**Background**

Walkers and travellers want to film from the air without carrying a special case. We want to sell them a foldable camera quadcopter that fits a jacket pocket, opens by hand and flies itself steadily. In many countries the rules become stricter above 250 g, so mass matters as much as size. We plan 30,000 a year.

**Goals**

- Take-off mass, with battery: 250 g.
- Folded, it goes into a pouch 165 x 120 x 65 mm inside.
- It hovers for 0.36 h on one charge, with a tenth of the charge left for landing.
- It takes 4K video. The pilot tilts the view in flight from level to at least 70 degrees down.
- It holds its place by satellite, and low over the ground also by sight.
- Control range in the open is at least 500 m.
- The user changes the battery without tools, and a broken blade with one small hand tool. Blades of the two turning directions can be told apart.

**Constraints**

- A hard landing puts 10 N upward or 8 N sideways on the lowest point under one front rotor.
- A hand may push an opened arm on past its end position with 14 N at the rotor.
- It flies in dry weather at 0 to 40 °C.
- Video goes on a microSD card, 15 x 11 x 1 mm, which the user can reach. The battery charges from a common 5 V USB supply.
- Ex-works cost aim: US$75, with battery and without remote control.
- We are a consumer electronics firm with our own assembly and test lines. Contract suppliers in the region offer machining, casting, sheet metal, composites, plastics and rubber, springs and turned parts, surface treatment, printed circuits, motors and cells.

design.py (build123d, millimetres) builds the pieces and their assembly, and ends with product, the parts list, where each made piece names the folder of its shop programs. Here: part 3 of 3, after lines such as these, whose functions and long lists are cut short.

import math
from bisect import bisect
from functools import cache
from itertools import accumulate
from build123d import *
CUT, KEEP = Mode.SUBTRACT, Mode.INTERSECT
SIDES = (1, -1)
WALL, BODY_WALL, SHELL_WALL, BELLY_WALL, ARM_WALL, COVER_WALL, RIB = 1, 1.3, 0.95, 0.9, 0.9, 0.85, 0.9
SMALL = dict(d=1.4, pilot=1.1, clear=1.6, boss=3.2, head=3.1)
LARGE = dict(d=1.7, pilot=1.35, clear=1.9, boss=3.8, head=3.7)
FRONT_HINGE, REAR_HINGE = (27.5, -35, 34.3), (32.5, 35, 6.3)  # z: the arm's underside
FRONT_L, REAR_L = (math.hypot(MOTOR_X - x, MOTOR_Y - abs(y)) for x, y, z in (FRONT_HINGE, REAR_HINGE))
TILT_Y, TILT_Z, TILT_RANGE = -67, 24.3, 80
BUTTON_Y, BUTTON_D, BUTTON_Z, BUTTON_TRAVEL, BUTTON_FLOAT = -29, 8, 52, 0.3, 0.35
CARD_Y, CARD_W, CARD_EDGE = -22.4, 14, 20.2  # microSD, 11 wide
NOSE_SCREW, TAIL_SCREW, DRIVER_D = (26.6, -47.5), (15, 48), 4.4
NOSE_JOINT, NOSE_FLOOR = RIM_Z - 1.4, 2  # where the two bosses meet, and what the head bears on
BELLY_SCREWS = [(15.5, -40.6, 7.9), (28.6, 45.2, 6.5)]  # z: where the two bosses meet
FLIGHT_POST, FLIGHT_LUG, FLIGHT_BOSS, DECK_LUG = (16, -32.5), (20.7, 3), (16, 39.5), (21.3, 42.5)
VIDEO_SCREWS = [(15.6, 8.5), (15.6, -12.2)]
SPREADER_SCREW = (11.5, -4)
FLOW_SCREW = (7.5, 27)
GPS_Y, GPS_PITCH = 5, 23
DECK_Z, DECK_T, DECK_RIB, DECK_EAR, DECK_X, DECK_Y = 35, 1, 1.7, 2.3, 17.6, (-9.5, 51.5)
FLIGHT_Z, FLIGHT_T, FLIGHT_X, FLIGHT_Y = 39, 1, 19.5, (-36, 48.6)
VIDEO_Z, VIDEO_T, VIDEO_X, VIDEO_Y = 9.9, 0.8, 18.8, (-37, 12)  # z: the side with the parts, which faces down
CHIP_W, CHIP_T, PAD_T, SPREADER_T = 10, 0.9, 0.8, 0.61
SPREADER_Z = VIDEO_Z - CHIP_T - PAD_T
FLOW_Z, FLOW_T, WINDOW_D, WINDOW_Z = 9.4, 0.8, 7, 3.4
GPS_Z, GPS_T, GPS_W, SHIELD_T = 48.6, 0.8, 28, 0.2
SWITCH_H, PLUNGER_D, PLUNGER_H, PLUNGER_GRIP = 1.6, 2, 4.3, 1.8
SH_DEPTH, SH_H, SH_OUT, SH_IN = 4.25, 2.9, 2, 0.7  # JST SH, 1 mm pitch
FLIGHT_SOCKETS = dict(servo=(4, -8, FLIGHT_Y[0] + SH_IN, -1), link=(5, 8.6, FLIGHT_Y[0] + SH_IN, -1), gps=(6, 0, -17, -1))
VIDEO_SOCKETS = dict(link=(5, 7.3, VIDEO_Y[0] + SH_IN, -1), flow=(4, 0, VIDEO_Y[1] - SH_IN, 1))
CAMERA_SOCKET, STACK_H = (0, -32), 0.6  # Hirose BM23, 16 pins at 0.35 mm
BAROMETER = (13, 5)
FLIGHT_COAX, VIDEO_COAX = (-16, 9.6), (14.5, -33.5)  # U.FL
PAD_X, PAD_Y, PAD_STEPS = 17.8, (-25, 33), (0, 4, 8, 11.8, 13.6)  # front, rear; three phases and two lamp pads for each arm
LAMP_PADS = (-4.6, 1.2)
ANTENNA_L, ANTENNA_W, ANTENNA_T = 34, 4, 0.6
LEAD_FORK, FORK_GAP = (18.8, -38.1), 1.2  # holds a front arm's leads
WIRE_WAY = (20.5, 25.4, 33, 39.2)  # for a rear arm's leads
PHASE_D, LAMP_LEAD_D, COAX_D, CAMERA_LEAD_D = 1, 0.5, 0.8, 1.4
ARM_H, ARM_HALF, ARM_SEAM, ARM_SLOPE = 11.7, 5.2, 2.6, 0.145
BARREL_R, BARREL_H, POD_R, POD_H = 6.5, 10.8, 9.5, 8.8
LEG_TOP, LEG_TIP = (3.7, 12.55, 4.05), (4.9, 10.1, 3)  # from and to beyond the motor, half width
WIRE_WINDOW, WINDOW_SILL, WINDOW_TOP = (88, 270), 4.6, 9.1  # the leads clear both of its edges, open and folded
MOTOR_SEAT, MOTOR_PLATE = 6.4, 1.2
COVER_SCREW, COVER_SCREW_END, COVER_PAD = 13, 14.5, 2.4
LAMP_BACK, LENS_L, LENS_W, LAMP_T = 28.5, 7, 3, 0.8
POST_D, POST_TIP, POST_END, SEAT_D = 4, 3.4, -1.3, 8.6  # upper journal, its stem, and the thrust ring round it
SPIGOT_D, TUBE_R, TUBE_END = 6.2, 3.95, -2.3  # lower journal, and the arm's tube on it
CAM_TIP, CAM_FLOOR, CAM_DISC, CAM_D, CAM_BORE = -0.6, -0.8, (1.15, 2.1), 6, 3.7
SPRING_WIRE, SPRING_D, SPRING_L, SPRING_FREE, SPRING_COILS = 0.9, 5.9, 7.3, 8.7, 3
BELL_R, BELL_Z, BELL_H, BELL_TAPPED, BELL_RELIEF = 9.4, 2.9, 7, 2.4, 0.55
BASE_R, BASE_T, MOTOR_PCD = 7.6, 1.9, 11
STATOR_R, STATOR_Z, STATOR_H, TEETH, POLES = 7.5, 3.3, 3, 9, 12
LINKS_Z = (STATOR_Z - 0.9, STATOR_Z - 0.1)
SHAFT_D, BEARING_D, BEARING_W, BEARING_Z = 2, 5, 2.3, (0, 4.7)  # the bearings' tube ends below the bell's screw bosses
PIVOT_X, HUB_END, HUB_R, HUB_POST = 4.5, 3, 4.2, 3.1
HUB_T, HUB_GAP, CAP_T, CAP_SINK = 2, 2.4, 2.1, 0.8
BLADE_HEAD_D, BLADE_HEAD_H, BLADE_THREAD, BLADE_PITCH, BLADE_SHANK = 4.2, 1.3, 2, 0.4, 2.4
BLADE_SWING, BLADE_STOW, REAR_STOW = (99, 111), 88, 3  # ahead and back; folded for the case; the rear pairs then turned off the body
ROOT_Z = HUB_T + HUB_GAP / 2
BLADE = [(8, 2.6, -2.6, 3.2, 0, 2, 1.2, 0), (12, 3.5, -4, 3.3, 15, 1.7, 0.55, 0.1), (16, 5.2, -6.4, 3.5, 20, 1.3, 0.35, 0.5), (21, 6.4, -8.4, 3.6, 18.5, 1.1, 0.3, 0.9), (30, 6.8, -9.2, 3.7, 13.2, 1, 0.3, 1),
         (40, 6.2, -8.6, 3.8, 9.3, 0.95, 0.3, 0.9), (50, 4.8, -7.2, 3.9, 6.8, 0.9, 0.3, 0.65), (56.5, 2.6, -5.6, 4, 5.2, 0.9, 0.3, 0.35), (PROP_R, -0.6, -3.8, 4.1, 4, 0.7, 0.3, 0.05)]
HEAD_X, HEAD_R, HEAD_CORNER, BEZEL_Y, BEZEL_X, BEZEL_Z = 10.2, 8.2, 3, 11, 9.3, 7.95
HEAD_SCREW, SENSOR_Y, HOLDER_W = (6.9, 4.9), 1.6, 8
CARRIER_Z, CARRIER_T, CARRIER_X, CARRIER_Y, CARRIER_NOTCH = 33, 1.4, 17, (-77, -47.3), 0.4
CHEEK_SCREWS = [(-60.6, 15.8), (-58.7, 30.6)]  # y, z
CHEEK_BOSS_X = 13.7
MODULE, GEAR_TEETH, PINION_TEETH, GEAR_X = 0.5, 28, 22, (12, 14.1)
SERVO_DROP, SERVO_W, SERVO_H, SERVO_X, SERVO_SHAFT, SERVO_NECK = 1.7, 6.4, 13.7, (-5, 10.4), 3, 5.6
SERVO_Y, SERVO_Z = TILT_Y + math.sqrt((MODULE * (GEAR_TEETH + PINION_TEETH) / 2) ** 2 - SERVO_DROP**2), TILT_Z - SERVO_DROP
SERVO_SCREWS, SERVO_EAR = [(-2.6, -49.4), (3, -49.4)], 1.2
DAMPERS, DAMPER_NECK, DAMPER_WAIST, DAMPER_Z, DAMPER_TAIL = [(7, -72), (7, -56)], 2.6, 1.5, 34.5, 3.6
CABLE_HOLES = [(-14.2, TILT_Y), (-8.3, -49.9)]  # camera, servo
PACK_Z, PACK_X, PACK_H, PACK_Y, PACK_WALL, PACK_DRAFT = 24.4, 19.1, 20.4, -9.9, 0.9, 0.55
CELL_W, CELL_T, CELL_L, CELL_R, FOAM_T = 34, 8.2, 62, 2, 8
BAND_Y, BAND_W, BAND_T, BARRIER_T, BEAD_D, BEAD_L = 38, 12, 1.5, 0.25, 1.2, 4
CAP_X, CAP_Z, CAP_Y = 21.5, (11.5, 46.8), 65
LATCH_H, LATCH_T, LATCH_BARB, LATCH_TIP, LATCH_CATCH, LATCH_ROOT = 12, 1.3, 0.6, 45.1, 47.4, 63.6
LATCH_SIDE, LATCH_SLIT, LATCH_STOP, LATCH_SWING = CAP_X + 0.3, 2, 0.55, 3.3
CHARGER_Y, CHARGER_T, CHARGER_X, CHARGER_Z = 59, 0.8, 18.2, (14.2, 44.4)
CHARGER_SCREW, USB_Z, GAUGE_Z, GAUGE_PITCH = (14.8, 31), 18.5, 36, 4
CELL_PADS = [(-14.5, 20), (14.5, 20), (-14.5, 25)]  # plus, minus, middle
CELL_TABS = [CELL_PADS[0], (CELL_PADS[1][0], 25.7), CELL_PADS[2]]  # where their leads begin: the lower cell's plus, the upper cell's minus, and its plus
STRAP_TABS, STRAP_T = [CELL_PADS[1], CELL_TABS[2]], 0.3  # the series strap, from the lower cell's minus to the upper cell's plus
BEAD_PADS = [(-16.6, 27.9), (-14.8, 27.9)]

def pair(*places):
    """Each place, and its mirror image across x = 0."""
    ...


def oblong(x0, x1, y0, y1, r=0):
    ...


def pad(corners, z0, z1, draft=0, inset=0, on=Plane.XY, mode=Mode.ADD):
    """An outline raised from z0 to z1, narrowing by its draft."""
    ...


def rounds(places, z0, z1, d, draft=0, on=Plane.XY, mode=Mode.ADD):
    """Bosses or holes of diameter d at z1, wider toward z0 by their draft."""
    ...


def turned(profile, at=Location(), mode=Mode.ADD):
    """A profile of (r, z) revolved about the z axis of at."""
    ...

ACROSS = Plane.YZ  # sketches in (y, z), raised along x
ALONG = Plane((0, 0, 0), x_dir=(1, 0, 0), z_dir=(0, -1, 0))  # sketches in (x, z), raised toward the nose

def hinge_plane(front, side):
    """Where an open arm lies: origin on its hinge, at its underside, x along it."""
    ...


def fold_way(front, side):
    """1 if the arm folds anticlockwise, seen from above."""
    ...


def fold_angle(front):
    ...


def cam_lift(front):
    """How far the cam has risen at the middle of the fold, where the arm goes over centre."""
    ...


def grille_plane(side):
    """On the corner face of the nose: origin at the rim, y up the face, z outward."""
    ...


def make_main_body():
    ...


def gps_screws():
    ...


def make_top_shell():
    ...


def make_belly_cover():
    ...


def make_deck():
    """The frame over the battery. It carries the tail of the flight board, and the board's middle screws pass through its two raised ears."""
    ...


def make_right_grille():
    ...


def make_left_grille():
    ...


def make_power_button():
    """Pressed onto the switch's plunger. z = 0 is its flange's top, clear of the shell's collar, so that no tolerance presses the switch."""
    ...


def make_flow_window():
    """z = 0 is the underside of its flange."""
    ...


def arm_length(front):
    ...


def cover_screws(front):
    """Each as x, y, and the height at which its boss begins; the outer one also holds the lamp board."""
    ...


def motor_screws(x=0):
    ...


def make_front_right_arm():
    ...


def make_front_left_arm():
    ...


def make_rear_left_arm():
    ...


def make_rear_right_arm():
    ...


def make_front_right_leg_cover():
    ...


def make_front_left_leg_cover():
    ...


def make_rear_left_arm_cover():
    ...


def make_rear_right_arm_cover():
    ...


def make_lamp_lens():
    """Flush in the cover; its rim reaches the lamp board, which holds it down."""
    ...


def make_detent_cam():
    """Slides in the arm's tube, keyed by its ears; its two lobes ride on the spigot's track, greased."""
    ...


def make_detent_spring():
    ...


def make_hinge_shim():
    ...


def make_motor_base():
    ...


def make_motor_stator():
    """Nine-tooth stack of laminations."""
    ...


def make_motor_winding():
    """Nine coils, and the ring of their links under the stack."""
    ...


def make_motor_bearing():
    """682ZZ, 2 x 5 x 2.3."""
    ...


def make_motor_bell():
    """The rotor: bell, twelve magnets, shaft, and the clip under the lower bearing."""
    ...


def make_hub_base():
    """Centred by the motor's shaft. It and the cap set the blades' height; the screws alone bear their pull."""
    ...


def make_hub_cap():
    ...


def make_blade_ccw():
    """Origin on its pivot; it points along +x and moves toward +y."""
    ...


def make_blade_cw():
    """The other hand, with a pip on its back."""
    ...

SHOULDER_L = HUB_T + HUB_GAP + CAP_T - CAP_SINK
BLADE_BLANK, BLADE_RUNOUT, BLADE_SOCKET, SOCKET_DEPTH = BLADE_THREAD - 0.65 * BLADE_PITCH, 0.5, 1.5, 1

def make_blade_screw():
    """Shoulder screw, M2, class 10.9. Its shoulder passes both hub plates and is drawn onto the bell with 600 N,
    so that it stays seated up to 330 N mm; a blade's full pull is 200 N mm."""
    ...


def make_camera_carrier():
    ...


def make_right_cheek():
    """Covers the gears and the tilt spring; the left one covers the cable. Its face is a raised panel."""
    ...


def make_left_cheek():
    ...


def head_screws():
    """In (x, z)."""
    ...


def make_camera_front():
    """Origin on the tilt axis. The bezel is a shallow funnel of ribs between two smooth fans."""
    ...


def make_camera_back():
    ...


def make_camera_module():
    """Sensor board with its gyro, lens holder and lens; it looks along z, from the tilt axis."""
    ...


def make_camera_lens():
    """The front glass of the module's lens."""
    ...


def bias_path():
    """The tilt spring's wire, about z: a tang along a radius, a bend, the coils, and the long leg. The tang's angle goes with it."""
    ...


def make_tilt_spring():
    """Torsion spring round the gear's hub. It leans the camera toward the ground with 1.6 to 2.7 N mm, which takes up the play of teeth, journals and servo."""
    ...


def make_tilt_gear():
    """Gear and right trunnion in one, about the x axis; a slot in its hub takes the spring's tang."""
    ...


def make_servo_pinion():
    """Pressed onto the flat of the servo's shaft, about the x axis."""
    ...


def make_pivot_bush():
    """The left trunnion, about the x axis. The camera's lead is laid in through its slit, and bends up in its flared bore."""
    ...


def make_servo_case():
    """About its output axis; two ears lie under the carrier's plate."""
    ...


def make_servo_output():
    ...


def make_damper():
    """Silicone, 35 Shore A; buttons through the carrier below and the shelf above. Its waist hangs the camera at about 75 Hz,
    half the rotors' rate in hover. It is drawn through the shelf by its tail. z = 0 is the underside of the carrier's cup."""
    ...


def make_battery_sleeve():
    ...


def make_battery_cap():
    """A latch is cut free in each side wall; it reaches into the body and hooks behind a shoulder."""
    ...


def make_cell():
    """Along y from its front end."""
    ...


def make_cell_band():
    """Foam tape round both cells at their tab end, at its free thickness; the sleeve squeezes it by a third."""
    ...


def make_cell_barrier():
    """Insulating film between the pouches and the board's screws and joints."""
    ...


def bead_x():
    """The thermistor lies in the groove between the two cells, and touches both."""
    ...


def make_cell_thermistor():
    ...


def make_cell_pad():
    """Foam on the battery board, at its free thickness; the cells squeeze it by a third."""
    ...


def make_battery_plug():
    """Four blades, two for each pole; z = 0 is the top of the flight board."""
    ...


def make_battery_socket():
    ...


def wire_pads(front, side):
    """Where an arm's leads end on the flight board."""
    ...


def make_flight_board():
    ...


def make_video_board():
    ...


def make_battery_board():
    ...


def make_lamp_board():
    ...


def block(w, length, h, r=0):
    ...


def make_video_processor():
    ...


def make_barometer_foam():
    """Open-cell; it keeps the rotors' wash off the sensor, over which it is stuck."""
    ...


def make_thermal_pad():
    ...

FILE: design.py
SPREADER_W, SPREADER_L, STAMP_R = 30, 16, 2


def make_heat_spreader():
    with BuildPart() as plate:
        with BuildSketch():
            RectangleRounded(SPREADER_W, SPREADER_L, STAMP_R)
            with Locations(*pair((SPREADER_SCREW[0], 0))):
                Circle(SMALL["clear"] / 2, mode=CUT)
        extrude(amount=SPREADER_T)
    return plate.part


def make_satellite_shield():
    with BuildPart() as shield:
        with BuildSketch():
            RectangleRounded(GPS_W, GPS_W, STAMP_R)
            with GridLocations(GPS_PITCH, GPS_PITCH, 2, 2):
                Circle(SMALL["clear"] / 2, mode=CUT)
        extrude(amount=SHIELD_T)
    return shield.part


def make_satellite_module():
    """Its board, with the receiver's can, the compass and the socket."""
    with BuildPart() as module:
        with BuildSketch():
            RectangleRounded(GPS_W, GPS_W, STAMP_R)
            with GridLocations(GPS_PITCH, GPS_PITCH, 2, 2):
                Circle(SMALL["clear"] / 2, mode=CUT)
        extrude(amount=GPS_T)
        pad(oblong(-6, 6, 9.8, 13.4), GPS_T, GPS_T + 1.6)
        pad(oblong(10.3, 13.3, -1.5, 1.5), GPS_T, GPS_T + 0.9)
        pad(oblong(-4, 4, -13.8, -9.6), GPS_T, GPS_T + 2.9)
    return module.part


def make_satellite_patch():
    """The module's ceramic antenna, 18 x 18 x 4."""
    with BuildPart() as patch:
        pad(oblong(-9, 9, -9, 9, 1.5), 0, 3.8)
        pad(oblong(-7, 7, -7, 7), 3.8, 3.9)
        rounds([(0, 1)], 3.9, 4.2, 2)
    return patch.part


def make_flow_module():
    """z = 0 is the underside of its board; the lens ends just over the window."""
    with BuildPart() as module:
        pad(oblong(-10.5, 10.5, -7, 6, 1.5), 0, FLOW_T)
        rounds(pair((FLOW_SCREW[0], 0)), 0, FLOW_T, SMALL["clear"], mode=CUT)
        pad(oblong(-4, 4, -4, 4, 0.6), 0, -2.2)
        turned([(0, -2.2), (3.3, -2.2), (3.3, WINDOW_Z + 1.3 - FLOW_Z), (1.8, WINDOW_Z + 1.3 - FLOW_Z), (1.2, WINDOW_Z + 1.9 - FLOW_Z), (0, WINDOW_Z + 1.9 - FLOW_Z)])
        pad(oblong(-3, 3, -7, -4.2), 0, -2)
    return module.part


def make_antenna():
    """A printed dipole whose two halves are meandered to 17 mm each; it stands in a leg, and is fed at its middle."""
    return block(ANTENNA_T, ANTENNA_W, ANTENNA_L)


def make_camera_socket():
    """Board-to-board receptacle, along y; z = 0 is the face of the board."""
    with BuildPart() as housing:
        pad(oblong(-1, 1, -2.4, 2.4), 0, STACK_H - 0.05)
        pad(oblong(-0.7, 0.7, -2, 2), 0.15, STACK_H, mode=CUT)
    return housing.part


def make_camera_plug():
    """The header on the small board that ends the camera's lead; it passes through the carrier's bearing."""
    with BuildPart() as header:
        pad(oblong(-0.72, 0.72, -2.02, 2.02), 0.15, STACK_H)
        pad(oblong(-2.2, 2.2, -5, 3, 0.5), STACK_H, STACK_H + 0.5)
        pad(oblong(-2, 2, -5, -2.5, 0.5), STACK_H + 0.5, STACK_H + 1.5)
    return header.part


def make_card_socket():
    """microSD, push-push; z = 0 is the face of the board. Its mouth is on x = 0 and faces +x; a locked card stands 1 out of it."""
    with BuildPart() as housing:
        pad(oblong(-15.5, 0, -CARD_W / 2, CARD_W / 2), 0, 1.8)
        pad(oblong(-14.9, 1, -5.6, 5.6), 0.4, 1.5, mode=CUT)
    return housing.part


def make_usb_socket():
    """Micro-B, upright; z = 0 is the face of the board. It ends just inside the battery cap's face."""
    shell = oblong(-3.8, 3.8, -1.3, 1.3, 0.8)
    with BuildPart() as housing:
        pad(shell, 0, 5)
        pad(shell, 0.6, 6, inset=0.3, mode=CUT)
        pad(oblong(-1.9, 1.9, -0.3, 0.3), 0.5, 4.4)
    return housing.part


def make_switch_body():
    with BuildPart() as body:
        pad(oblong(-2.6, 2.6, -2.6, 2.6, 0.6), 0, SWITCH_H)
        rounds([(0, 0)], SWITCH_H - 0.5 - BUTTON_TRAVEL, SWITCH_H - 0.2, 3.1, mode=CUT)
        rounds([(0, 0)], SWITCH_H - 0.2, SWITCH_H, 2.1, mode=CUT)
    return body.part


def make_switch_plunger():
    with BuildPart() as plunger:
        turned([(0, SWITCH_H - 0.5), (1.5, SWITCH_H - 0.5), (1.5, SWITCH_H - 0.2), (PLUNGER_D / 2, SWITCH_H - 0.2), (PLUNGER_D / 2, PLUNGER_H), (0, PLUNGER_H)])
    return plunger.part


def socket(pins):
    """Side entry; its mouth is on y = 0 and faces -y. Two grooves key the plug."""
    with BuildPart() as housing:
        pad(oblong(-pins / 2 - 1, pins / 2 + 1, 0, SH_DEPTH), 0, SH_H)
        add(plug(pins, -0.02), mode=CUT)
    return housing.part


def plug(pins, grow=0):
    with BuildPart() as housing:
        pad(oblong(-pins / 2 - 0.1 - grow, pins / 2 + 0.1 + grow, -SH_OUT, 3), 0.5, SH_H - 0.5)
        pad(oblong(-pins / 2 - 0.5, pins / 2 + 0.5, -SH_OUT, 3), 0.5, 1.2)
        pad(oblong(-pins / 2 - 1, pins / 2 + 1, -SH_OUT, -1), 0.3, SH_H - 0.3)
    return housing.part


def pan_screw(d, length, head_d, head_h, point):
    with BuildPart() as screw:
        tip = [(0.1 * d, -length), (d / 2, 0.8 * d - length)] if point else [(0.38 * d, -length), (d / 2, 0.12 * d - length)]
        turned([(0, -length), *tip, (d / 2, 0), (head_d / 2, 0), (head_d / 2, 0.55 * head_h), (0.33 * head_d, head_h), (0, head_h)])
        for angle in (0, 90):
            pad([(-0.55 * d, head_h, 0), (-0.15 * d, 0.35 * head_h, 0), (0.15 * d, 0.35 * head_h, 0), (0.55 * d, head_h, 0)], -0.11 * d, 0.11 * d, on=Plane(Rot(0, 0, angle) * Plane.XZ.location), mode=CUT)
    return screw.part


def tapping_screw(size, length):
    return pan_screw(size["d"], length, 1.9 * size["d"], 0.83 * size["d"], True)


def make_body_screw():
    return tapping_screw(LARGE, 6)


def make_board_screw():
    return tapping_screw(LARGE, 5)


def make_cover_screw():
    return tapping_screw(SMALL, 5)


def make_module_screw():
    return tapping_screw(SMALL, 4)


def make_motor_screw():
    return pan_screw(1.6, 3, 3.2, 1.3, False)


# ---------------------------------------------------------------- places

ARMS = {"front right": (True, 1), "front left": (True, -1), "rear right": (False, 1), "rear left": (False, -1)}
SPINS = {name: -side if front else side for name, (front, side) in ARMS.items()}  # 1: anticlockwise from above


def on_arm(name, x=0, y=0, z=0):
    front, side = ARMS[name]
    return hinge_plane(front, side).location * Pos(x, y * fold_way(front, side), z)


def on_motor(name, z=0):
    return on_arm(name, arm_length(ARMS[name][0]), 0, MOTOR_SEAT + z)


def on_rotor(name, z=0):
    """z from the top of the bell."""
    return Pos(on_motor(name, BELL_Z + BELL_H + z).position)


def socket_place(place, z, flipped=False):
    pins, x, y, way = place
    return Pos(x, y, z) * Rot(0, 180 * flipped, 0) * Rot(0, 0, 90 + 90 * way)

if __name__ == "__main__":
    UP, HEAD, SERVO = Rot(180, 0, 0), Pos(0, TILT_Y, TILT_Z), Pos(0, SERVO_Y, SERVO_Z)
    FORWARD, BACKWARD = Rot(-90, 0, 0), Rot(90, 0, 0)  # screws that are driven toward the nose, and toward the tail
    board_top, cell_y, bead_y = FLIGHT_Z + FLIGHT_T, PACK_Y + PACK_WALL, BAND_Y + BAND_W - BEAD_L
    sockets = {**{"flight " + k: (v[0], socket_place(v, board_top)) for k, v in FLIGHT_SOCKETS.items()}, **{"video " + k: (v[0], socket_place(v, VIDEO_Z, True)) for k, v in VIDEO_SOCKETS.items()}}
    with_pins = lambda n: [place for pins, place in sockets.values() if pins == n]
    body_screw, board_screw, cover_screw, module_screw, motor_screw = make_body_screw(), make_board_screw(), make_cover_screw(), make_module_screw(), make_motor_screw()
    motor_base, motor_stator, motor_winding, motor_bearing, motor_bell = make_motor_base(), make_motor_stator(), make_motor_winding(), make_motor_bearing(), make_motor_bell()
    hub_base, hub_cap, blade_cw, blade_ccw, blade_screw = make_hub_base(), make_hub_cap(), make_blade_cw(), make_blade_ccw(), make_blade_screw()
    hinge_shim, detent_cam, detent_spring = make_hinge_shim(), make_detent_cam(), make_detent_spring()
    lamp_lens, lamp_board, antenna, damper, cell = make_lamp_lens(), make_lamp_board(), make_antenna(), make_damper(), make_cell()
    socket_4, plug_4, socket_5, plug_5 = socket(4), plug(4), socket(5), plug(5)
    leg_x, leg_floor, camera_port = FRONT_L + sum(LEG_TIP[:2]) / 2, COVER_WALL + 0.1 - FRONT_HINGE[2], Pos(*CAMERA_SOCKET, VIDEO_Z) * Rot(0, 180, 0)
    assembly = Compound(children=[
        Location() * make_main_body(),  # Main body-1
        Location() * make_top_shell(),  # Top shell-1
        Location() * make_belly_cover(),  # Belly cover-1
        Location() * make_deck(),  # Deck-1
        grille_plane(1).location * make_right_grille(),  # Right grille-1
        grille_plane(-1).location * make_left_grille(),  # Left grille-1
        Pos(0, BUTTON_Y, BUTTON_Z - BUTTON_FLOAT) * make_power_button(),  # Power button-1
        Pos(0, FLOW_SCREW[1], WINDOW_Z) * make_flow_window(),  # Flow window-1
        *[Pos(x, y, NOSE_JOINT - NOSE_FLOOR) * UP * body_screw for x, y in pair(NOSE_SCREW)],  # Body screw
        *[Pos(x, y, DECK_Z + 1.7) * UP * body_screw for x, y in pair(TAIL_SCREW)],  # Body screw
        *[Pos(x, y, z) * body_screw for x, y, z in pair((*DECK_LUG, DECK_Z + DECK_EAR), (*FLIGHT_LUG, board_top))],  # Body screw
        *[on_arm(a, z=POST_END - 1) * UP * body_screw for a in ARMS],  # Body screw
        *[Pos(x, y, z - 1) * UP * board_screw for x, y, z in pair(*BELLY_SCREWS)],  # Short body screw
        *[Pos(x, y, board_top) * board_screw for x, y in pair(FLIGHT_POST, FLIGHT_BOSS)],  # Short body screw
        on_arm("front right") * make_front_right_arm(),  # Front right arm-1
        on_arm("front left") * make_front_left_arm(),  # Front left arm-1
        on_arm("rear right") * make_rear_right_arm(),  # Rear right arm-1
        on_arm("rear left") * make_rear_left_arm(),  # Rear left arm-1
        on_arm("front right") * make_front_right_leg_cover(),  # Front right leg cover-1
        on_arm("front left") * make_front_left_leg_cover(),  # Front left leg cover-1
        on_arm("rear right") * make_rear_right_arm_cover(),  # Rear right arm cover-1
        on_arm("rear left") * make_rear_left_arm_cover(),  # Rear left arm cover-1
        *[on_arm(a, x, y, COVER_PAD - 1) * UP * cover_screw for a in ARMS for x, y, z in cover_screws(ARMS[a][0])],  # Cover screw
        *[on_arm(a, arm_length(ARMS[a][0]) - LAMP_BACK) * lamp_lens for a in ARMS],  # Lamp lens
        *[on_arm(a, *cover_screws(ARMS[a][0])[1]) * UP * lamp_board for a in ARMS],  # Lamp board
        *[on_arm(a, leg_x, 0, leg_floor) * antenna for a in ARMS if ARMS[a][0]],  # Antenna
        *[on_arm(a) * detent_cam for a in ARMS],  # Detent cam
        *[on_arm(a, z=CAM_DISC[1]) * detent_spring for a in ARMS],  # Detent spring
        *[on_arm(a, z=BARREL_H) * hinge_shim for a in ARMS],  # Hinge shim
        *[on_motor(a) * motor_base for a in ARMS],  # Motor base
        *[on_motor(a) * motor_stator for a in ARMS],  # Motor stator
        *[on_motor(a) * motor_winding for a in ARMS],  # Motor winding
        *[on_motor(a, z) * motor_bearing for a in ARMS for z in BEARING_Z],  # Motor bearing
        *[on_rotor(a, -BELL_Z - BELL_H) * motor_bell for a in ARMS],  # Motor bell
        *[on_motor(a, -MOTOR_PLATE) * Pos(x, y) * UP * motor_screw for a in ARMS for x, y in motor_screws()],  # Motor screw
        *[on_rotor(a) * hub_base for a in ARMS],  # Hub base
        *[on_rotor(a, HUB_T + HUB_GAP) * hub_cap for a in ARMS],  # Hub cap
        *[on_rotor(a, ROOT_Z) * Rot(0, 0, turn) * Pos(PIVOT_X, 0) * blade_cw for a in ARMS if SPINS[a] < 0 for turn in (0, 180)],  # Blade CW
        *[on_rotor(a, ROOT_Z) * Rot(0, 0, turn) * Pos(PIVOT_X, 0) * blade_ccw for a in ARMS if SPINS[a] > 0 for turn in (0, 180)],  # Blade CCW
        *[on_rotor(a, SHOULDER_L) * Pos(side * PIVOT_X, 0) * blade_screw for a in ARMS for side in SIDES],  # Blade screw
        Location() * make_camera_carrier(),  # Camera carrier-1
        Location() * make_right_cheek(),  # Right cheek-1
        Location() * make_left_cheek(),  # Left cheek-1
        *[Pos(x, y, DAMPER_Z) * damper for x, y in pair(*DAMPERS)],  # Damper
        HEAD * make_camera_front(),  # Camera front-1
        HEAD * make_camera_back(),  # Camera back-1
        HEAD * ALONG.location * make_camera_module(),  # Camera module-1
        HEAD * ALONG.location * make_camera_lens(),  # Camera lens-1
        HEAD * make_tilt_gear(),  # Tilt gear-1
        HEAD * ACROSS.location * make_tilt_spring(),  # Tilt spring-1
        HEAD * make_pivot_bush(),  # Pivot bush-1
        SERVO * make_servo_case(),  # Servo case-1
        SERVO * make_servo_output(),  # Servo output-1
        SERVO * make_servo_pinion(),  # Servo pinion-1
        *[HEAD * Pos(x, 1, z) * FORWARD * cover_screw for x, z in head_screws()],  # Cover screw
        *[Pos(x, y, CARRIER_Z - SERVO_EAR) * UP * cover_screw for x, y in SERVO_SCREWS],  # Cover screw
        *[Pos(side * (CHEEK_BOSS_X + 1), y, z) * Rot(0, side * 90, 0) * module_screw for side in SIDES for y, z in CHEEK_SCREWS],  # Module screw
        Pos(0, 0, FLIGHT_Z) * make_flight_board(),  # Flight board-1
        Pos(0, BUTTON_Y, board_top) * make_switch_body(),  # Power switch-1
        Pos(0, BUTTON_Y, board_top) * make_switch_plunger(),  # Power switch plunger-1
        Pos(0, 0, board_top) * make_battery_plug(),  # Battery plug-1
        Pos(*BAROMETER, board_top) * make_barometer_foam(),  # Barometer foam-1
        Pos(0, 0, VIDEO_Z + VIDEO_T) * Rot(0, 180, 0) * make_video_board(),  # Video board-1
        Pos(0, SPREADER_SCREW[1], VIDEO_Z - CHIP_T) * make_video_processor(),  # Video processor-1
        Pos(0, SPREADER_SCREW[1], SPREADER_Z) * make_thermal_pad(),  # Thermal pad-1
        Pos(0, SPREADER_SCREW[1], SPREADER_Z - SPREADER_T) * make_heat_spreader(),  # Heat spreader-1
        Pos(0, FLOW_SCREW[1], FLOW_Z) * make_flow_module(),  # Flow module-1
        Pos(0, GPS_Y, GPS_Z) * make_satellite_module(),  # Satellite module-1
        Pos(0, GPS_Y, GPS_Z + GPS_T) * make_satellite_patch(),  # Satellite patch-1
        Pos(0, GPS_Y, GPS_Z - SHIELD_T) * make_satellite_shield(),  # Satellite shield-1
        *[Pos(x, y, VIDEO_Z) * UP * module_screw for x, y in pair(*VIDEO_SCREWS)],  # Module screw
        *[Pos(x, y, SPREADER_Z - SPREADER_T) * UP * module_screw for x, y in pair(SPREADER_SCREW)],  # Module screw
        *[Pos(x, y, FLOW_Z) * UP * module_screw for x, y in pair(FLOW_SCREW)],  # Module screw
        *[Pos(x, y, GPS_Z - SHIELD_T) * UP * cover_screw for x, y in gps_screws()],  # Cover screw
        *[place * socket_4 for place in with_pins(4)],  # Socket 4
        *[place * plug_4 for place in with_pins(4)],  # Plug 4
        *[place * socket_5 for place in with_pins(5)],  # Socket 5
        *[place * plug_5 for place in with_pins(5)],  # Plug 5
        with_pins(6)[0] * socket(6),  # Socket 6-1
        with_pins(6)[0] * plug(6),  # Plug 6-1
        camera_port * make_camera_socket(),  # Camera socket-1
        camera_port * make_camera_plug(),  # Camera plug-1
        Pos(-CARD_EDGE, CARD_Y, VIDEO_Z) * Rot(0, 180, 0) * make_card_socket(),  # Card socket-1
        Location() * make_battery_sleeve(),  # Battery sleeve-1
        Location() * make_battery_cap(),  # Battery cap-1
        *[Pos(0, cell_y, z) * cell for z in (PACK_Z - CELL_T, PACK_Z)],  # Cell
        Pos(0, BAND_Y, PACK_Z) * make_cell_band(),  # Cell band-1
        Pos(-bead_x(), bead_y, PACK_Z) * make_cell_thermistor(),  # Cell thermistor-1
        Pos(0, cell_y + CELL_L + STRAP_T + BARRIER_T, PACK_Z) * ALONG.location * make_cell_barrier(),  # Cell barrier-1
        Pos(0, CHARGER_Y, PACK_Z) * make_cell_pad(),  # Cell pad-1
        Plane((0, CHARGER_Y, 0), x_dir=(-1, 0, 0), z_dir=(0, 1, 0)).location * make_battery_board(),  # Battery board-1
        Pos(0, 0, board_top) * make_battery_socket(),  # Battery socket-1
        Pos(0, CHARGER_Y + CHARGER_T, USB_Z) * FORWARD * make_usb_socket(),  # USB socket-1
        *[Pos(x, CHARGER_Y, z) * BACKWARD * module_screw for x, z in pair(CHARGER_SCREW)],  # Module screw
    ])

    # ------------------------------------------------------------ product
    GREY, BLACK, DARK = "#9c9a9b plastic", "#161616 plastic", "#6e6c6d plastic"
    MOTOR = "brushless outrunner motor 1503, 2700 rpm/V, 7.4 V 25 W"
    SERVO_UNIT, SWITCH = "micro servo 2 g, 5 V, 0.02 N m", "tactile switch 5 x 5, 12 V 50 mA"
    LENS, RECEIVER = "camera module 4K with gyro, 120 degree lens, four MIPI lanes, 3.3 V", "GPS receiver module with compass and patch antenna, 3.3 V"
    UPWARD, DOWNWARD, NOSE, TAIL, RIGHT, LEFT = [0, 0, 1], [0, 0, -1], [0, -1, 0], [0, 1, 0], [1, 0, 0], [-1, 0, 0]
    xyz = lambda place: [round(v, 3) for v in place.position]
    some = lambda name, first, count=1: [f"{name}-{first + k}" for k in range(count)]
    made = lambda material, finish, *names: {name: {"folder": name.lower().replace(" ", "_"), "material": material, "finish": finish} for name in names}
    bought = lambda name, material, finish, grams, **more: {"bought": name, "material": material, "finish": finish, "grams": grams, **more}
    tapped = lambda places, z0, z1, d=1.6, pitch=0.35: [{"male": False, "d": d, "pitch": pitch, "from": [x, y, z0], "to": [x, y, z1]} for x, y in places]
    put = lambda copies, way, travel=20, **more: {"put": copies if isinstance(copies, list) else [copies], "from": way, "travel": travel, **more}
    shell_of = lambda a: f"{a.capitalize()} arm-1"
    cover_of = lambda a: f"{a.capitalize()} {'leg' if ARMS[a][0] else 'arm'} cover-1"
    seat_of = lambda a: "Main body-1" if ARMS[a][0] else "Belly cover-1"
    stator_of = lambda n: [f"Motor base-{n}", f"Motor stator-{n}", f"Motor winding-{n}", *some("Motor bearing", 2 * n - 1, 2)]
    blades_of = lambda a: some("Blade CCW" if SPINS[a] > 0 else "Blade CW", 1 if ARMS[a][0] else 3, 2)
    fold_of = lambda a: fold_way(*ARMS[a]) * fold_angle(ARMS[a][0])
    numbered = list(enumerate(ARMS, 1))
    plug_of = {key: f"{pins}-{[k for k in sockets if sockets[k][0] == pins].index(key) + 1}" for key, (pins, place) in sockets.items()}

    def stowed(a):
        """The rotor turned across its arm, and both blades swung back along it."""
        along = hinge_plane(*ARMS[a]).x_dir
        heading = round(math.degrees(math.atan2(along.Y, along.X))) - (0 if ARMS[a][0] else ARMS[a][1] * REAR_STOW)
        return {f"{a} rotor": (heading + 270) % 360 - 180, f"{a} blade 1": BLADE_STOW, f"{a} blade 2": -BLADE_STOW}

    def lead(d, finish, *runs):
        """A cable along runs of (body, corner, corner, ...); each corner is rounded to 3.4 diameters."""
        corners = [(body, Vector(p)) for body, *points in runs for p in points]
        legs = [b[1] - a[1] for a, b in zip(corners, corners[1:])]
        reach = [0, *(3.4 * d * math.tan(math.radians(u.get_angle(v)) / 2) for u, v in zip(legs, legs[1:])), 0]
        through = []
        for k, leg in enumerate(legs):
            way, share = leg.normalized(), min(1, leg.length / (reach[k] + reach[k + 1] + 0.01))
            ends = [(corners[k][0], corners[k][1] + way * reach[k] * share), (corners[k + 1][0], corners[k + 1][1] - way * reach[k + 1] * share)]
            through += [[body, [round(v, 2) for v in p], [round(v, 2) for v in way]] for body, p in ends[:1 + ((ends[1][1] - ends[0][1]).length > 0.3)]]
        return {"d": d, "finish": finish, "through": through}

    def harness(cores, *points):
        """Cores side by side, at the pitch of their plug."""
        return [lead(0.6, f"{colour} rubber", ("frame", *(Vector(p) + (k - (cores - 1) / 2, 0, 0) for p in points))) for k, colour in enumerate(("red", "black", "white", "yellow", "green", "blue")[:cores])]

    def arm_leads(a):
        """One above the other, the leads weave three times across the arm and pass outside the hinge's tube.
        Folding wraps them round it, at a radius of 4.6, and draws up to 10 of the weave's 12 mm of slack."""
        front, side = ARMS[a]
        length, body, out = arm_length(front), f"{a} arm", []
        here = lambda *points: [on_arm(a, *p).position for p in points]
        there = lambda *points: [(side * x, y, z) for x, y, z in points]
        flank, wave, wrap = ARM_HALF - ARM_WALL - 0.8, 7.4, TUBE_R + 0.7
        weave = lambda z, wide=0: [(19 + wave * n, way * flank + wide, z) for n, way in ((2, 1), (2, -1), (1, -1), (1, 1), (0, 1), (0, -1))] + [(6, wide - flank, z), (0.8, wide - wrap, z)]
        for k, colour in enumerate(("red", "black", "white", "orange", "blue")):
            phase, level = k < 3, min(k, 3)
            z, v, wide = (WINDOW_SILL + 1.35 + 1.02 * k, k - 1, 0) if phase else (WINDOW_TOP - 0.3, LAMP_PADS[1] * (2 * k - 7), 0.54 * (k - 3.5))
            if phase:
                start = [(length - 5.4, v, MOTOR_SEAT + LINKS_Z[0]), (length - 5.4, v, 4.3), (length - 11.8, 1.9 + 0.3 * k, 4.3), (length - 17, 2.5, 4.3 + k), (length - 28, flank, z)]
            else:
                # The lamp board is the same in all arms, so in a mirrored arm its two leads cross as they rise from it.
                x, hand = length - COVER_SCREW_END + LAMP_PADS[0], fold_way(front, side)
                start = [(x, hand * v, COVER_PAD + LAMP_T), (x + (hand < 0) * v / 2, v, z), (length - 30, flank + wide, z)]
            pad_y, high, over = wire_pads(front, side)[k][1], (FRONT_HINGE if front else REAR_HINGE)[2] + z, board_top + 3.7 + 1.05 * level
            if front:
                x, y = LEAD_FORK
                inside = [(x + 3, y - 0.3 - wide, high), (x - 4.6 - wide, y - wide, high), (PAD_X - 2.5 - wide, -31, over), (PAD_X, pad_y, over), (PAD_X, pad_y, board_top)]
            else:
                y = WIRE_WAY[3] - 1.1 - 1.1 * level - wide
                inside = [(27, 38.6 - 0.45 * level - wide, high), (22, y, high), (22, y, over), (PAD_X, pad_y, over), (PAD_X, pad_y, board_top)]
            out.append(lead(PHASE_D if phase else LAMP_LEAD_D, f"{colour} rubber", (body, *here(*start, *weave(z, wide))), ("frame", *there(*inside))))
        if front:
            feed, z, (x, y) = leg_x - (ANTENNA_T + COAX_D) / 2, WINDOW_SILL + COAX_D / 2, LEAD_FORK
            start = [(feed, 0, leg_floor + ANTENNA_L / 2), (feed, 0, 2.2), (length - 7, -2.2, 2.2), (length - 11, -2.4, 3.9), (length - 24, -2.4, z), (48, -2.4, z), (42, flank, z)]
            high = FRONT_HINGE[2] + z
            down = [(x - 6.6, y, high), (x - 6.6, -39.6, VIDEO_Z - 1.5), (*VIDEO_COAX, VIDEO_Z - 1.5)]
            across = [(x - 5, y, high), (x - 6.4, -34, 43), (x - 6.4, -8, 43.4), (-FLIGHT_COAX[0], 3, 43.4), (-FLIGHT_COAX[0], FLIGHT_COAX[1], board_top + 1.5)]
            out.append(lead(COAX_D, "grey rubber", (body, *here(*start, *weave(z))), ("frame", *there((x + 3, y - 0.1, high), *(down if side > 0 else across)))))
        return out

    tail_of = lambda key, out=0: (sockets[key][1] * Pos(0, -SH_OUT - out, SH_H / 2)).position
    rotors = lambda turns, stow=False: {f"{a} rotor": SPINS[a] * 360 * turns + stow * stowed(a)[f"{a} rotor"] for a in ARMS}
    blades = {k: v for a in ARMS for k, v in stowed(a).items() if "blade" in k}
    folds = lambda front, share: {f"{a} fold": fold_of(a) * share for a in ARMS if ARMS[a][0] == front}
    behind = lambda a: a.replace("front", "rear")
    bias_tips = [xyz(HEAD * ACROSS.location * Pos(tip)) for edges, tang in [bias_path()] for tip in (edges[0] @ 0, edges[-1] @ 1)]
    latch_z = (PACK_Z - LATCH_H / 2 - 0.3, PACK_Z + LATCH_H / 2 + 0.3)

    product = {
        "name": "Folding GPS camera quadcopter",
        "yearly": 30000,
        "pieces": {
            **made("ABS", GREY, "Main body", "Top shell", "Belly cover"),
            **made("PA6-GF30", GREY, "Front right arm", "Front left arm", "Rear right arm", "Rear left arm",
                   "Front right leg cover", "Front left leg cover", "Rear right arm cover", "Rear left arm cover"),
            **made("PC-ABS V0", GREY, "Battery sleeve", "Battery cap"),
            **made("ABS", BLACK, "Deck", "Camera carrier", "Right cheek", "Left cheek", "Camera front", "Camera back"),
            **made("ABS", "#858384 plastic", "Right grille", "Left grille"),
            **made("ABS", "#c4c3c4 plastic", "Power button"),
            **made("PC", "clear", "Flow window", "Lamp lens"),
            **made("PA6-GF30", DARK, "Hub base", "Hub cap"),
            **made("PA6-GF30", GREY, "Blade CW", "Blade CCW"),
            **made("acetal (POM)", "white plastic", "Detent cam"),
            **made("acetal (POM)", "#303030 plastic", "Tilt gear", "Pivot bush"),
            **made("PA6", "white plastic", "Servo pinion"),
            **made("silicone", "#3a3a3c rubber", "Damper"),
            **made("spring steel", "blackened steel", "Detent spring", "Tilt spring"),
            **made("PC", "black plastic", "Cell barrier"),
            "Blade screw": {"folder": "blade_screw", "material": "bolt steel 23MnB4", "finish": "nickel",
                            "threads": [{"male": True, "d": BLADE_THREAD, "pitch": BLADE_PITCH, "from": [0, 0, -SHOULDER_L - BLADE_RUNOUT], "to": [0, 0, -SHOULDER_L - BLADE_SHANK]}]},
            **made("aluminium 5052-H32", "aluminium", "Heat spreader", "Satellite shield"),
            **made("FR4", "#1c1f1c plastic", "Flight board", "Video board"),
            **made("FR4", "#1f6b3a plastic", "Battery board", "Lamp board"),
            "Motor base": bought(MOTOR, "aluminium 6061-T6", "aluminium", 1, threads=tapped(motor_screws(), 0, BASE_T)),
            "Motor stator": bought(MOTOR, "electrical steel M270-35A", "#2f4a3c paint", 1.6),
            "Motor winding": bought(MOTOR, "copper", "copper", 1.5),
            "Motor bearing": bought(MOTOR, "bearing steel 100Cr6", "steel", 0.2),
            "Motor bell": bought(MOTOR, "aluminium 6061-T6", "#d4d4d6 aluminium", 4.3, threads=tapped(pair((PIVOT_X, 0)), BELL_Z + BELL_H - BELL_RELIEF, BELL_Z + BELL_H - BELL_TAPPED, BLADE_THREAD, BLADE_PITCH)),
            "Servo case": bought(SERVO_UNIT, "ABS", BLACK, 1.9),
            "Servo output": bought(SERVO_UNIT, "acetal (POM)", "white plastic", 0.1),
            "Camera module": bought(LENS, "PC", BLACK, 1.3),
            "Camera lens": bought(LENS, "glass", "#2b3150 plastic", 0.05),
            "Satellite module": bought(RECEIVER, "FR4", "#1c1f1c paint", 2.2),
            "Satellite patch": bought(RECEIVER, "ceramic", "#e0b9a0 plastic", 5.2),
            "Flow module": bought("optical flow sensor module, 3.3 V", "FR4", BLACK, 1.1),
            "Antenna": bought("printed meander dipole antenna 2.4 GHz, 50 ohm, 34 x 4 x 0.6, with coaxial lead", "FR4", "#1c1f1c plastic", 0.5),
            "Cell": bought("lithium polymer pouch cell 823462, 3.7 V 1820 mAh 15 C", "aluminium", "aluminium", 34),
            "Cell pad": bought("self-adhesive PU foam pad 24 x 16 x 8", "foam", "black rubber", 0.1),
            "Cell band": bought("self-adhesive PU foam tape 12 x 1.5", "foam", "black rubber", 0.1),
            "Cell thermistor": bought("NTC thermistor 100k, glass bead 1.2 x 4, with insulated leads", "glass", "#b5651d plastic", 0.05),
            "Barometer foam": bought("self-adhesive open-cell foam pad 5 x 5 x 3", "foam", "black rubber", 0.01),
            "Battery plug": bought("blade connector header, 4 blades, 30 V 20 A", "PA6-GF30 V0", BLACK, 0.8),
            "Battery socket": bought("blade connector receptacle, 4 ways, 30 V 20 A", "PA6-GF30 V0", BLACK, 0.9),
            "Power switch": bought(SWITCH, "PA6", "steel", 0.1),
            "Power switch plunger": bought(SWITCH, "PA6", BLACK, 0.01),
            "Video processor": bought("4K video processor chip with 256 MB of DDR3L in its package, QFN 10 x 10, 1.1 V 1 W", "bakelite", BLACK, 0.3),
            "Thermal pad": bought("self-adhesive thermal pad 10 x 10 x 1, 3 W/mK", "silicone", "#5aa7e0 rubber", 0.15),
            **{f"Socket {n}": bought(f"JST SH socket, {n} pins, side entry", "PA6", "#e8e0c8 plastic", 0.03 * n) for n in (4, 5, 6)},
            **{f"Plug {n}": bought(f"JST SH plug, {n} pins", "PA6", "white plastic", 0.02 * n) for n in (4, 5, 6)},
            "Camera socket": bought("Hirose BM23 board-to-board receptacle, 16 pins", "PA6", BLACK, 0.01),
            "Camera plug": bought("Hirose BM23 board-to-board header, 16 pins, on the camera's micro-coaxial lead", "FR4", BLACK, 0.1),
            "Card socket": bought("microSD card socket, push-push, 15.5 x 14 x 1.8", "PA6", "steel", 0.5),
            "USB socket": bought("USB micro-B socket, upright, 5 high, 5 V 1.8 A", "spring steel", "steel", 0.3),
            "Hinge shim": {"bought": "NYLON M4"},
            "Motor screw": {"bought": "ISO7045 M1.6x3"},
            "Body screw": {"bought": "TAPPING 1.7x6"},
            "Short body screw": {"bought": "TAPPING 1.7x5"},
            "Cover screw": {"bought": "TAPPING 1.4x5"},
            "Module screw": {"bought": "TAPPING 1.4x4"},
        },
        "bodies": {
            "frame": ["Main body-1"],  # with it the camera's carrier, which sways a few tenths on its dampers
            **{f"{a} arm": [shell_of(a), cover_of(a), *stator_of(n), *some("Motor screw", 3 * n - 2, 3), *some("Cover screw", 2 * n - 1, 2), f"Lamp lens-{n}", f"Lamp board-{n}", f"Detent spring-{n}", *some("Antenna", n, ARMS[a][0])] for n, a in numbered},
            **{f"{a} cam": [f"Detent cam-{n}"] for n, a in numbered},
            **{f"{a} rotor": [f"Motor bell-{n}", f"Hub base-{n}", f"Hub cap-{n}", *some("Blade screw", 2 * n - 1, 2)] for n, a in numbered},
            **{f"{a} blade {k}": [copy] for a in ARMS for k, copy in enumerate(blades_of(a), 1)},
            "camera": ["Camera front-1", "Camera back-1", "Camera module-1", "Camera lens-1", "Tilt gear-1", "Pivot bush-1", *some("Cover screw", 9, 2)],
            "servo": ["Servo output-1", "Servo pinion-1"],
            "button": ["Power button-1", "Power switch plunger-1"],
            "battery": ["Battery sleeve-1", "Battery cap-1", *some("Cell", 1, 2), "Cell band-1", "Cell thermistor-1", "Cell barrier-1", "Cell pad-1", "Battery board-1", "Battery socket-1", "USB socket-1", *some("Module screw", 13, 2)],
        },
        # Motor screws go in with medium-strength thread locker; blade screws bring theirs as a dry coating on the thread. Neither is listed
        "joins": [
            ["Battery cap-1", "Battery sleeve-1", "weld"],  # ultrasonic, on a ridge that melts away and isn't drawn
            ["Battery socket-1", "Battery board-1", "solder"],
            ["USB socket-1", "Battery board-1", "solder"],
            ["Battery plug-1", "Flight board-1", "solder"],
            ["Power switch-1", "Flight board-1", "solder"],
            ["Video processor-1", "Video board-1", "solder"],
            *([f"Socket {copy}", key.split()[0].capitalize() + " board-1", "solder"] for key, copy in plug_of.items()),
            *([f"Plug {copy}", f"Socket {copy}", "press"] for copy in plug_of.values()),  # held by their contacts' friction, and pulled by hand
            ["Camera socket-1", "Video board-1", "solder"],
            ["Card socket-1", "Video board-1", "solder"],
            ["Camera plug-1", "Camera socket-1", "press"],
            ["Power button-1", "Power switch plunger-1", "press"],
            ["Servo pinion-1", "Servo output-1", "press"],
            *([f"Antenna-{n}", cover_of(a), "glue"] for n, a in numbered[:2]),
            ["Camera lens-1", "Camera module-1", "glue"],
            ["Flow window-1", "Belly cover-1", "glue"],
            ["Barometer foam-1", "Flight board-1", "glue"],
            ["Thermal pad-1", "Video processor-1", "glue"],
            *(["Cell pad-1", copy, "glue"] for copy in ("Battery board-1", "Cell barrier-1")),
            # Double-sided tape holds the cells to each other and to the sleeve's closed end.
            *([copy, "Cell-1", "glue"] for copy in ("Cell-2", "Cell band-1", "Battery sleeve-1")),
            ["Cell-2", "Battery sleeve-1", "glue"],
        ],
        "joints": [
            *({"name": f"{a} fold", "type": "hinge", "on": "frame", "moves": f"{a} arm", "at": xyz(on_arm(a, z=BARREL_H / 2)), "axis": UPWARD, "range": sorted((0, fold_of(a))), "holds_by": [f"Detent cam-{n}", seat_of(a)],
               "after": {**stowed(a), **({**stowed(behind(a)), f"{behind(a)} fold": fold_of(behind(a))} if ARMS[a][0] else {})}} for n, a in numbered),
            *({"name": f"{a} detent", "type": "slide", "on": f"{a} arm", "moves": f"{a} cam", "at": xyz(on_arm(a)), "axis": UPWARD, "range": [0, round(cam_lift(ARMS[a][0]) + 0.1, 2)]} for a in ARMS),
            *({"name": f"{a} rotor", "type": "hinge", "on": f"{a} arm", "moves": f"{a} rotor", "at": xyz(on_motor(a, STATOR_Z)), "axis": UPWARD} for a in ARMS),
            *({"name": f"{a} blade {k}", "type": "hinge", "on": f"{a} rotor", "moves": f"{a} blade {k}", "at": xyz(on_rotor(a, ROOT_Z) * Pos(side * PIVOT_X, 0)), "axis": UPWARD, "range": sorted((SPINS[a] * BLADE_SWING[0], -SPINS[a] * BLADE_SWING[1])), "holds_by": "load"} for a in ARMS for k, side in enumerate(SIDES, 1)),
            {"name": "tilt", "type": "hinge", "on": "frame", "moves": "camera", "at": xyz(HEAD), "axis": RIGHT, "range": [0, TILT_RANGE]},
            {"name": "servo", "type": "hinge", "on": "frame", "moves": "servo", "at": xyz(SERVO * Pos(SERVO_X[1], 0)), "axis": RIGHT},
            {"name": "button", "type": "slide", "on": "frame", "moves": "button", "at": [0, BUTTON_Y, BUTTON_Z], "axis": DOWNWARD, "range": [0, BUTTON_TRAVEL], "holds_by": ["Power switch plunger-1", "Power switch-1"]},
            {"name": "battery", "type": "slide", "on": "frame", "moves": "battery", "at": [0, 20, PACK_Z], "axis": TAIL, "range": [0, 70], "comes_out": True, "holds_by": ["Battery cap-1", "Main body-1"], "after": {"right latch": LATCH_SWING, "left latch": LATCH_SWING}},
        ],
        "limbs": [{"name": f"{name} latch", "of": "Battery cap-1", "box": [[min(side * (CAP_X - 1.6), side * (CAP_X + 2)), LATCH_TIP - 1, latch_z[0]], [max(side * (CAP_X - 1.6), side * (CAP_X + 2)), LATCH_ROOT, latch_z[1]]],
                   "at": [side * (CAP_X - LATCH_T / 2), LATCH_ROOT, PACK_Z], "axis": [0, 0, -side], "range": [0, LATCH_SWING]} for name, side in (("right", 1), ("left", -1))],
        "stops": [{"joint": f"{a} fold", "at": at, "between": [shell_of(a), "Main body-1"]} for a in ARMS for at in (0, fold_of(a))],
        "followers": [{"joint": f"{a} detent", "between": [f"Detent cam-{n}", seat_of(a)], "toward": -1} for n, a in numbered],
        "springs": [
            *({"copy": f"Detent spring-{n}", "from": [f"{a} cam", xyz(on_arm(a, z=CAM_DISC[1]))], "to": [f"{a} arm", xyz(on_arm(a, z=CAM_DISC[1] + SPRING_L))]} for n, a in numbered),
            {"copy": "Tilt spring-1", "from": ["camera", bias_tips[0]], "to": ["frame", bias_tips[1]]},
        ],
        "couples": [{"follows": "servo", "drive": "tilt", "ratio": -GEAR_TEETH / PINION_TEETH, "between": ["Servo pinion-1", "Tilt gear-1"]}],
        "drives": [
            *({"joint": f"{a} rotor", "by": [f"Motor stator-{n}", f"Motor bell-{n}"], "rated": 0.0075, "peak": 0.013, "speed": 84000, "brake": False} for n, a in numbered),
            {"joint": "tilt", "by": ["Servo case-1", "Servo output-1"], "rated": 0.01, "peak": 0.023, "speed": 30, "brake": False},
        ],
        "tools": [{"on": "Camera front-1", "at": [0, TILT_Y - BEZEL_Y, TILT_Z], "payload_kg": 0}],
        "balances": True,

        # Rails. VBAT: two cells, 7.4 V, 4.6 A in hover and 16 A at full thrust, through the battery board's 20 A fuse, its protection and the blade connector.
        # The cells lie plus tab over plus tab. A copper strap 4 x 0.2 in polyimide tape, under the barrier, puts them in series.
        # 5 V, 1.5 A: step-down converter on the flight board, switched by the power button; feeds servo, lamps and video board.
        # 3.3 V, 0.4 A: regulator on the flight board for processor, inertial sensor, barometer, radio with its amplifier, motor controllers and satellite module.
        # Video board: its own 3.3 V, 1.35 V and 1.1 V for processor and its memory, Wi-Fi, card, camera and flow module.
        # Each motor (3.9 A peak, sensorless, no brake): a three-phase bridge on the flight board, three 26 AWG leads through arm and barrel.
        # Each lamp: two leads beside them; all five are soldered to the flight board, and fixed there with a bead of silicone, which isn't drawn
        # Antennas: coaxial leads, left to the control radio, right to Wi-Fi. The two share the band in turns: the link's fifth core silences Wi-Fi for each control packet.
        # Servo, satellite module, flow module, camera and the link between the boards: one keyed plug each. The charger reads the thermistor between the cells.
        # The leads of the cells and of the satellite module are 30 longer than drawn, and fold up as their case is shut
        # Stop: on the power button or a stick command the processor shuts all four bridges, which stay shut without 5 V; pulling the battery isolates everything.
        "cables": [
            *(cable for a in ARMS for cable in arm_leads(a)),
            lead(CAMERA_LEAD_D, "black rubber", ("camera", (0, TILT_Y - SENSOR_Y + 0.75, TILT_Z), (-2, TILT_Y - SENSOR_Y + 0.75, TILT_Z), (-6, TILT_Y, TILT_Z)),
                 ("frame", (*CABLE_HOLES[0], TILT_Z), (*CABLE_HOLES[0], 40), (-14.6, -44, 38), (-11, -41.8, 30), (CAMERA_SOCKET[0], -42.2, 21), (CAMERA_SOCKET[0], -42.2, VIDEO_Z - STACK_H - 0.8), (CAMERA_SOCKET[0], CAMERA_SOCKET[1] - 5, VIDEO_Z - STACK_H - 0.8))),
            lead(0.9, "orange rubber", ("frame", (SERVO_X[0], -52.6, 26), (CABLE_HOLES[1][0], -51.6, 26), (*CABLE_HOLES[1], 32), (*CABLE_HOLES[1], 37.6), (-13, -49.6, 38.2), (-13, -43, 41.6), tail_of("flight servo", 4.4), tail_of("flight servo"))),
            *harness(5, tail_of("flight link"), tail_of("flight link", 3), tail_of("video link", 3), tail_of("video link")),
            *harness(6, tail_of("flight gps"), tail_of("flight gps", 3.4), (0, -22.4, GPS_Z + GPS_T + 1.4), (0, GPS_Y - 13.8, GPS_Z + GPS_T + 1.4)),
            *harness(4, tail_of("video flow"), (0, FLOW_SCREW[1] - 7, FLOW_Z - 1)),
            *(lead(d, colour, ("battery", (u, cell_y + CELL_L, v), (x, CHARGER_Y, z))) for (u, v), (x, z), d, colour in zip(CELL_TABS, CELL_PADS, (1.8, 1.8, 0.8), ("red rubber", "black rubber", "white rubber"))),
            lead(STRAP_T, "copper", ("battery", *((x, cell_y + CELL_L + STRAP_T / 2, z) for x, z in STRAP_TABS))),
            *(lead(0.4, "yellow rubber", ("battery", (-bead_x() - v, bead_y + BEAD_L, PACK_Z), (-bead_x() - v, 54.6, PACK_Z), (x, 57, z), (x, CHARGER_Y, z))) for (x, z), v in zip(BEAD_PADS, (0.25, -0.2))),
        ],
        "order": [
            *({"group": a, "steps": [
                {"put": [shell_of(a)]},
                put([*stator_of(n), f"Motor bell-{n}"], UPWARD),
                put(some("Motor screw", 3 * n - 2, 3), DOWNWARD),
                put(f"Detent spring-{n}", DOWNWARD),
                put(f"Detent cam-{n}", DOWNWARD),
                {"group": f"{a} cover", "steps": [{"put": [cover_of(a)]}, put(f"Lamp lens-{n}", UPWARD), put(f"Lamp board-{n}", UPWARD), *([put(f"Antenna-{n}", UPWARD, 45)] if ARMS[a][0] else [])]},
                put(f"@{a} cover", DOWNWARD),
                put(some("Cover screw", 2 * n - 1, 2), DOWNWARD),
            ]} for n, a in numbered),
            {"group": "head", "steps": [{"put": ["Camera front-1"]}, put(["Camera module-1", "Camera lens-1"], TAIL), put("Camera back-1", TAIL)]},
            {"group": "gimbal", "steps": [
                {"put": ["Camera carrier-1"]},
                put(some("Damper", 1, 4), UPWARD),
                put("@head", DOWNWARD, 30),
                put("Tilt gear-1", RIGHT), put("Pivot bush-1", LEFT), put(some("Cover screw", 9, 2), TAIL, 30),
                {"put": ["Servo case-1", "Servo output-1"], "path": [[-4.4, 0, 0], [0, 0, -30]]},
                put(some("Cover screw", 11, 2), DOWNWARD, 30),
                put("Servo pinion-1", RIGHT), put("Tilt spring-1", RIGHT),
                put("Right cheek-1", RIGHT), put(some("Module screw", 1, 2), RIGHT),
                put("Left cheek-1", LEFT), put(some("Module screw", 3, 2), LEFT),
            ]},
            {"group": "flight board", "steps": [{"put": ["Flight board-1"]}, put(["Power switch-1", "Power switch plunger-1"], UPWARD), put(["Battery plug-1", *(f"Socket {c}" for k, c in plug_of.items() if "flight" in k)], UPWARD), put("Barometer foam-1", UPWARD)]},
            {"group": "video board", "steps": [{"put": ["Video board-1"]}, put(["Video processor-1", "Camera socket-1", "Card socket-1", *(f"Socket {c}" for k, c in plug_of.items() if "video" in k)], DOWNWARD)]},
            {"group": "top", "steps": [{"put": ["Top shell-1"]}, put(["Satellite module-1", "Satellite patch-1"], DOWNWARD), put("Satellite shield-1", DOWNWARD), put(some("Cover screw", 13, 4), DOWNWARD)]},
            {"group": "battery cap", "steps": [{"put": ["Battery board-1"]}, put("Battery socket-1", NOSE), put("USB socket-1", TAIL), put("Cell pad-1", NOSE), put("Battery cap-1", TAIL), put(some("Module screw", 13, 2), NOSE), put("Cell barrier-1", NOSE)]},
            {"group": "cells", "steps": [{"put": ["Cell-1"]}, put("Cell-2", UPWARD), put("Cell thermistor-1", LEFT), {"put": ["Cell band-1"], "in_place": "wound"}]},
            {"group": "battery", "steps": [{"put": ["Battery sleeve-1"]}, put("@cells", TAIL, 75), put("@battery cap", TAIL)]},
            {"put": ["Main body-1"]},
            put("@gimbal", DOWNWARD, 45),
            put("@video board", DOWNWARD), put(some("Module screw", 5, 4), DOWNWARD),
            put("Thermal pad-1", DOWNWARD), put("Heat spreader-1", DOWNWARD), put(some("Module screw", 9, 2), DOWNWARD),
            put("Deck-1", UPWARD), put(some("Body screw", 5, 2), UPWARD),
            put("@flight board", UPWARD), put([*some("Short body screw", 5, 4), *some("Body screw", 7, 2)], UPWARD),
            put("Camera plug-1", DOWNWARD),
            *({"put": [f"Plug {copy}"], "path": [[0, 3.3 if "flow" in key else -3.3, 0], [0, 0, 20 if "flight" in key else -20]]} for key, copy in plug_of.items()),
            put("Flow module-1", DOWNWARD), put(some("Module screw", 11, 2), DOWNWARD),
            *(put(f"{name} grille-1", list(grille_plane(side).y_dir)) for name, side in (("Right", 1), ("Left", -1))),
            put("@front right", UPWARD, 60),
            # Its Wi-Fi lead goes down through the floor and is plugged on the video board now, while the belly is open.
            put(some("Hinge shim", 3, 2), DOWNWARD, 30), put("@rear right", DOWNWARD, 40), put("@rear left", DOWNWARD, 40),
            {"group": "belly", "steps": [{"put": ["Belly cover-1"]}, put("Flow window-1", UPWARD)]},
            put("@belly", DOWNWARD), put(some("Body screw", 11, 2), DOWNWARD), put(some("Short body screw", 1, 4), DOWNWARD),
            put("@front left", UPWARD, 60), put(some("Hinge shim", 1, 2), UPWARD),
            # The leads of all four arms are soldered to the flight board now, from above.
            put("Power button-1", UPWARD),
            put("@top", UPWARD, 30), put(some("Body screw", 9, 2), DOWNWARD, 45), put(some("Body screw", 1, 4), DOWNWARD, 45),
            put(some("Hub base", 1, 4), UPWARD), put([copy for a in ARMS for copy in blades_of(a)], UPWARD), put(some("Hub cap", 1, 4), UPWARD), put(some("Blade screw", 1, 8), UPWARD),
            put("@battery", TAIL, 75),
        ],
        "show": [
            {"move": {**rotors(3), "tilt": TILT_RANGE}, "seconds": 1.8, "steady": True},
            {"move": {**rotors(5, True), "tilt": 0}, "seconds": 1.2, "steady": True},
            {"move": blades, "seconds": 0.6},
            {"move": folds(False, 1), "seconds": 0.8},
            {"move": folds(True, 1), "seconds": 0.8},
            {"move": folds(True, 0), "seconds": 0.6},
            {"move": folds(False, 0), "seconds": 0.6},
        ],
        "spec": {
            "grams": 250,
            "size": [310, None, 56],
            "volts": 7.4,
            "watts": 37,
            "run_hours": 0.36,
            # Full thrust; a blade's pull at 14,000 rpm; a hard landing, down and sideways; a hand that forces an open arm on.
            "loads": [
                *({"on": f"Motor base-{n}", "newtons": 1.3, "way": UPWARD, "at": xyz(on_motor(a))} for n, a in numbered),
                {"on": "Blade CW-1", "newtons": 62, "way": RIGHT, "at": xyz(on_rotor("front right", ROOT_Z) * Pos(BLADE[1][0], 0))},
                *({"on": cover_of("front right"), "newtons": newtons, "way": way, "at": xyz(on_arm("front right", leg_x, 0, -FRONT_HINGE[2]))} for newtons, way in ((10, UPWARD), (8, LEFT))),
                *({"joint": f"{a} fold", "newtons": 14} for a in ("front right", "rear right")),
            ],
        },
    }
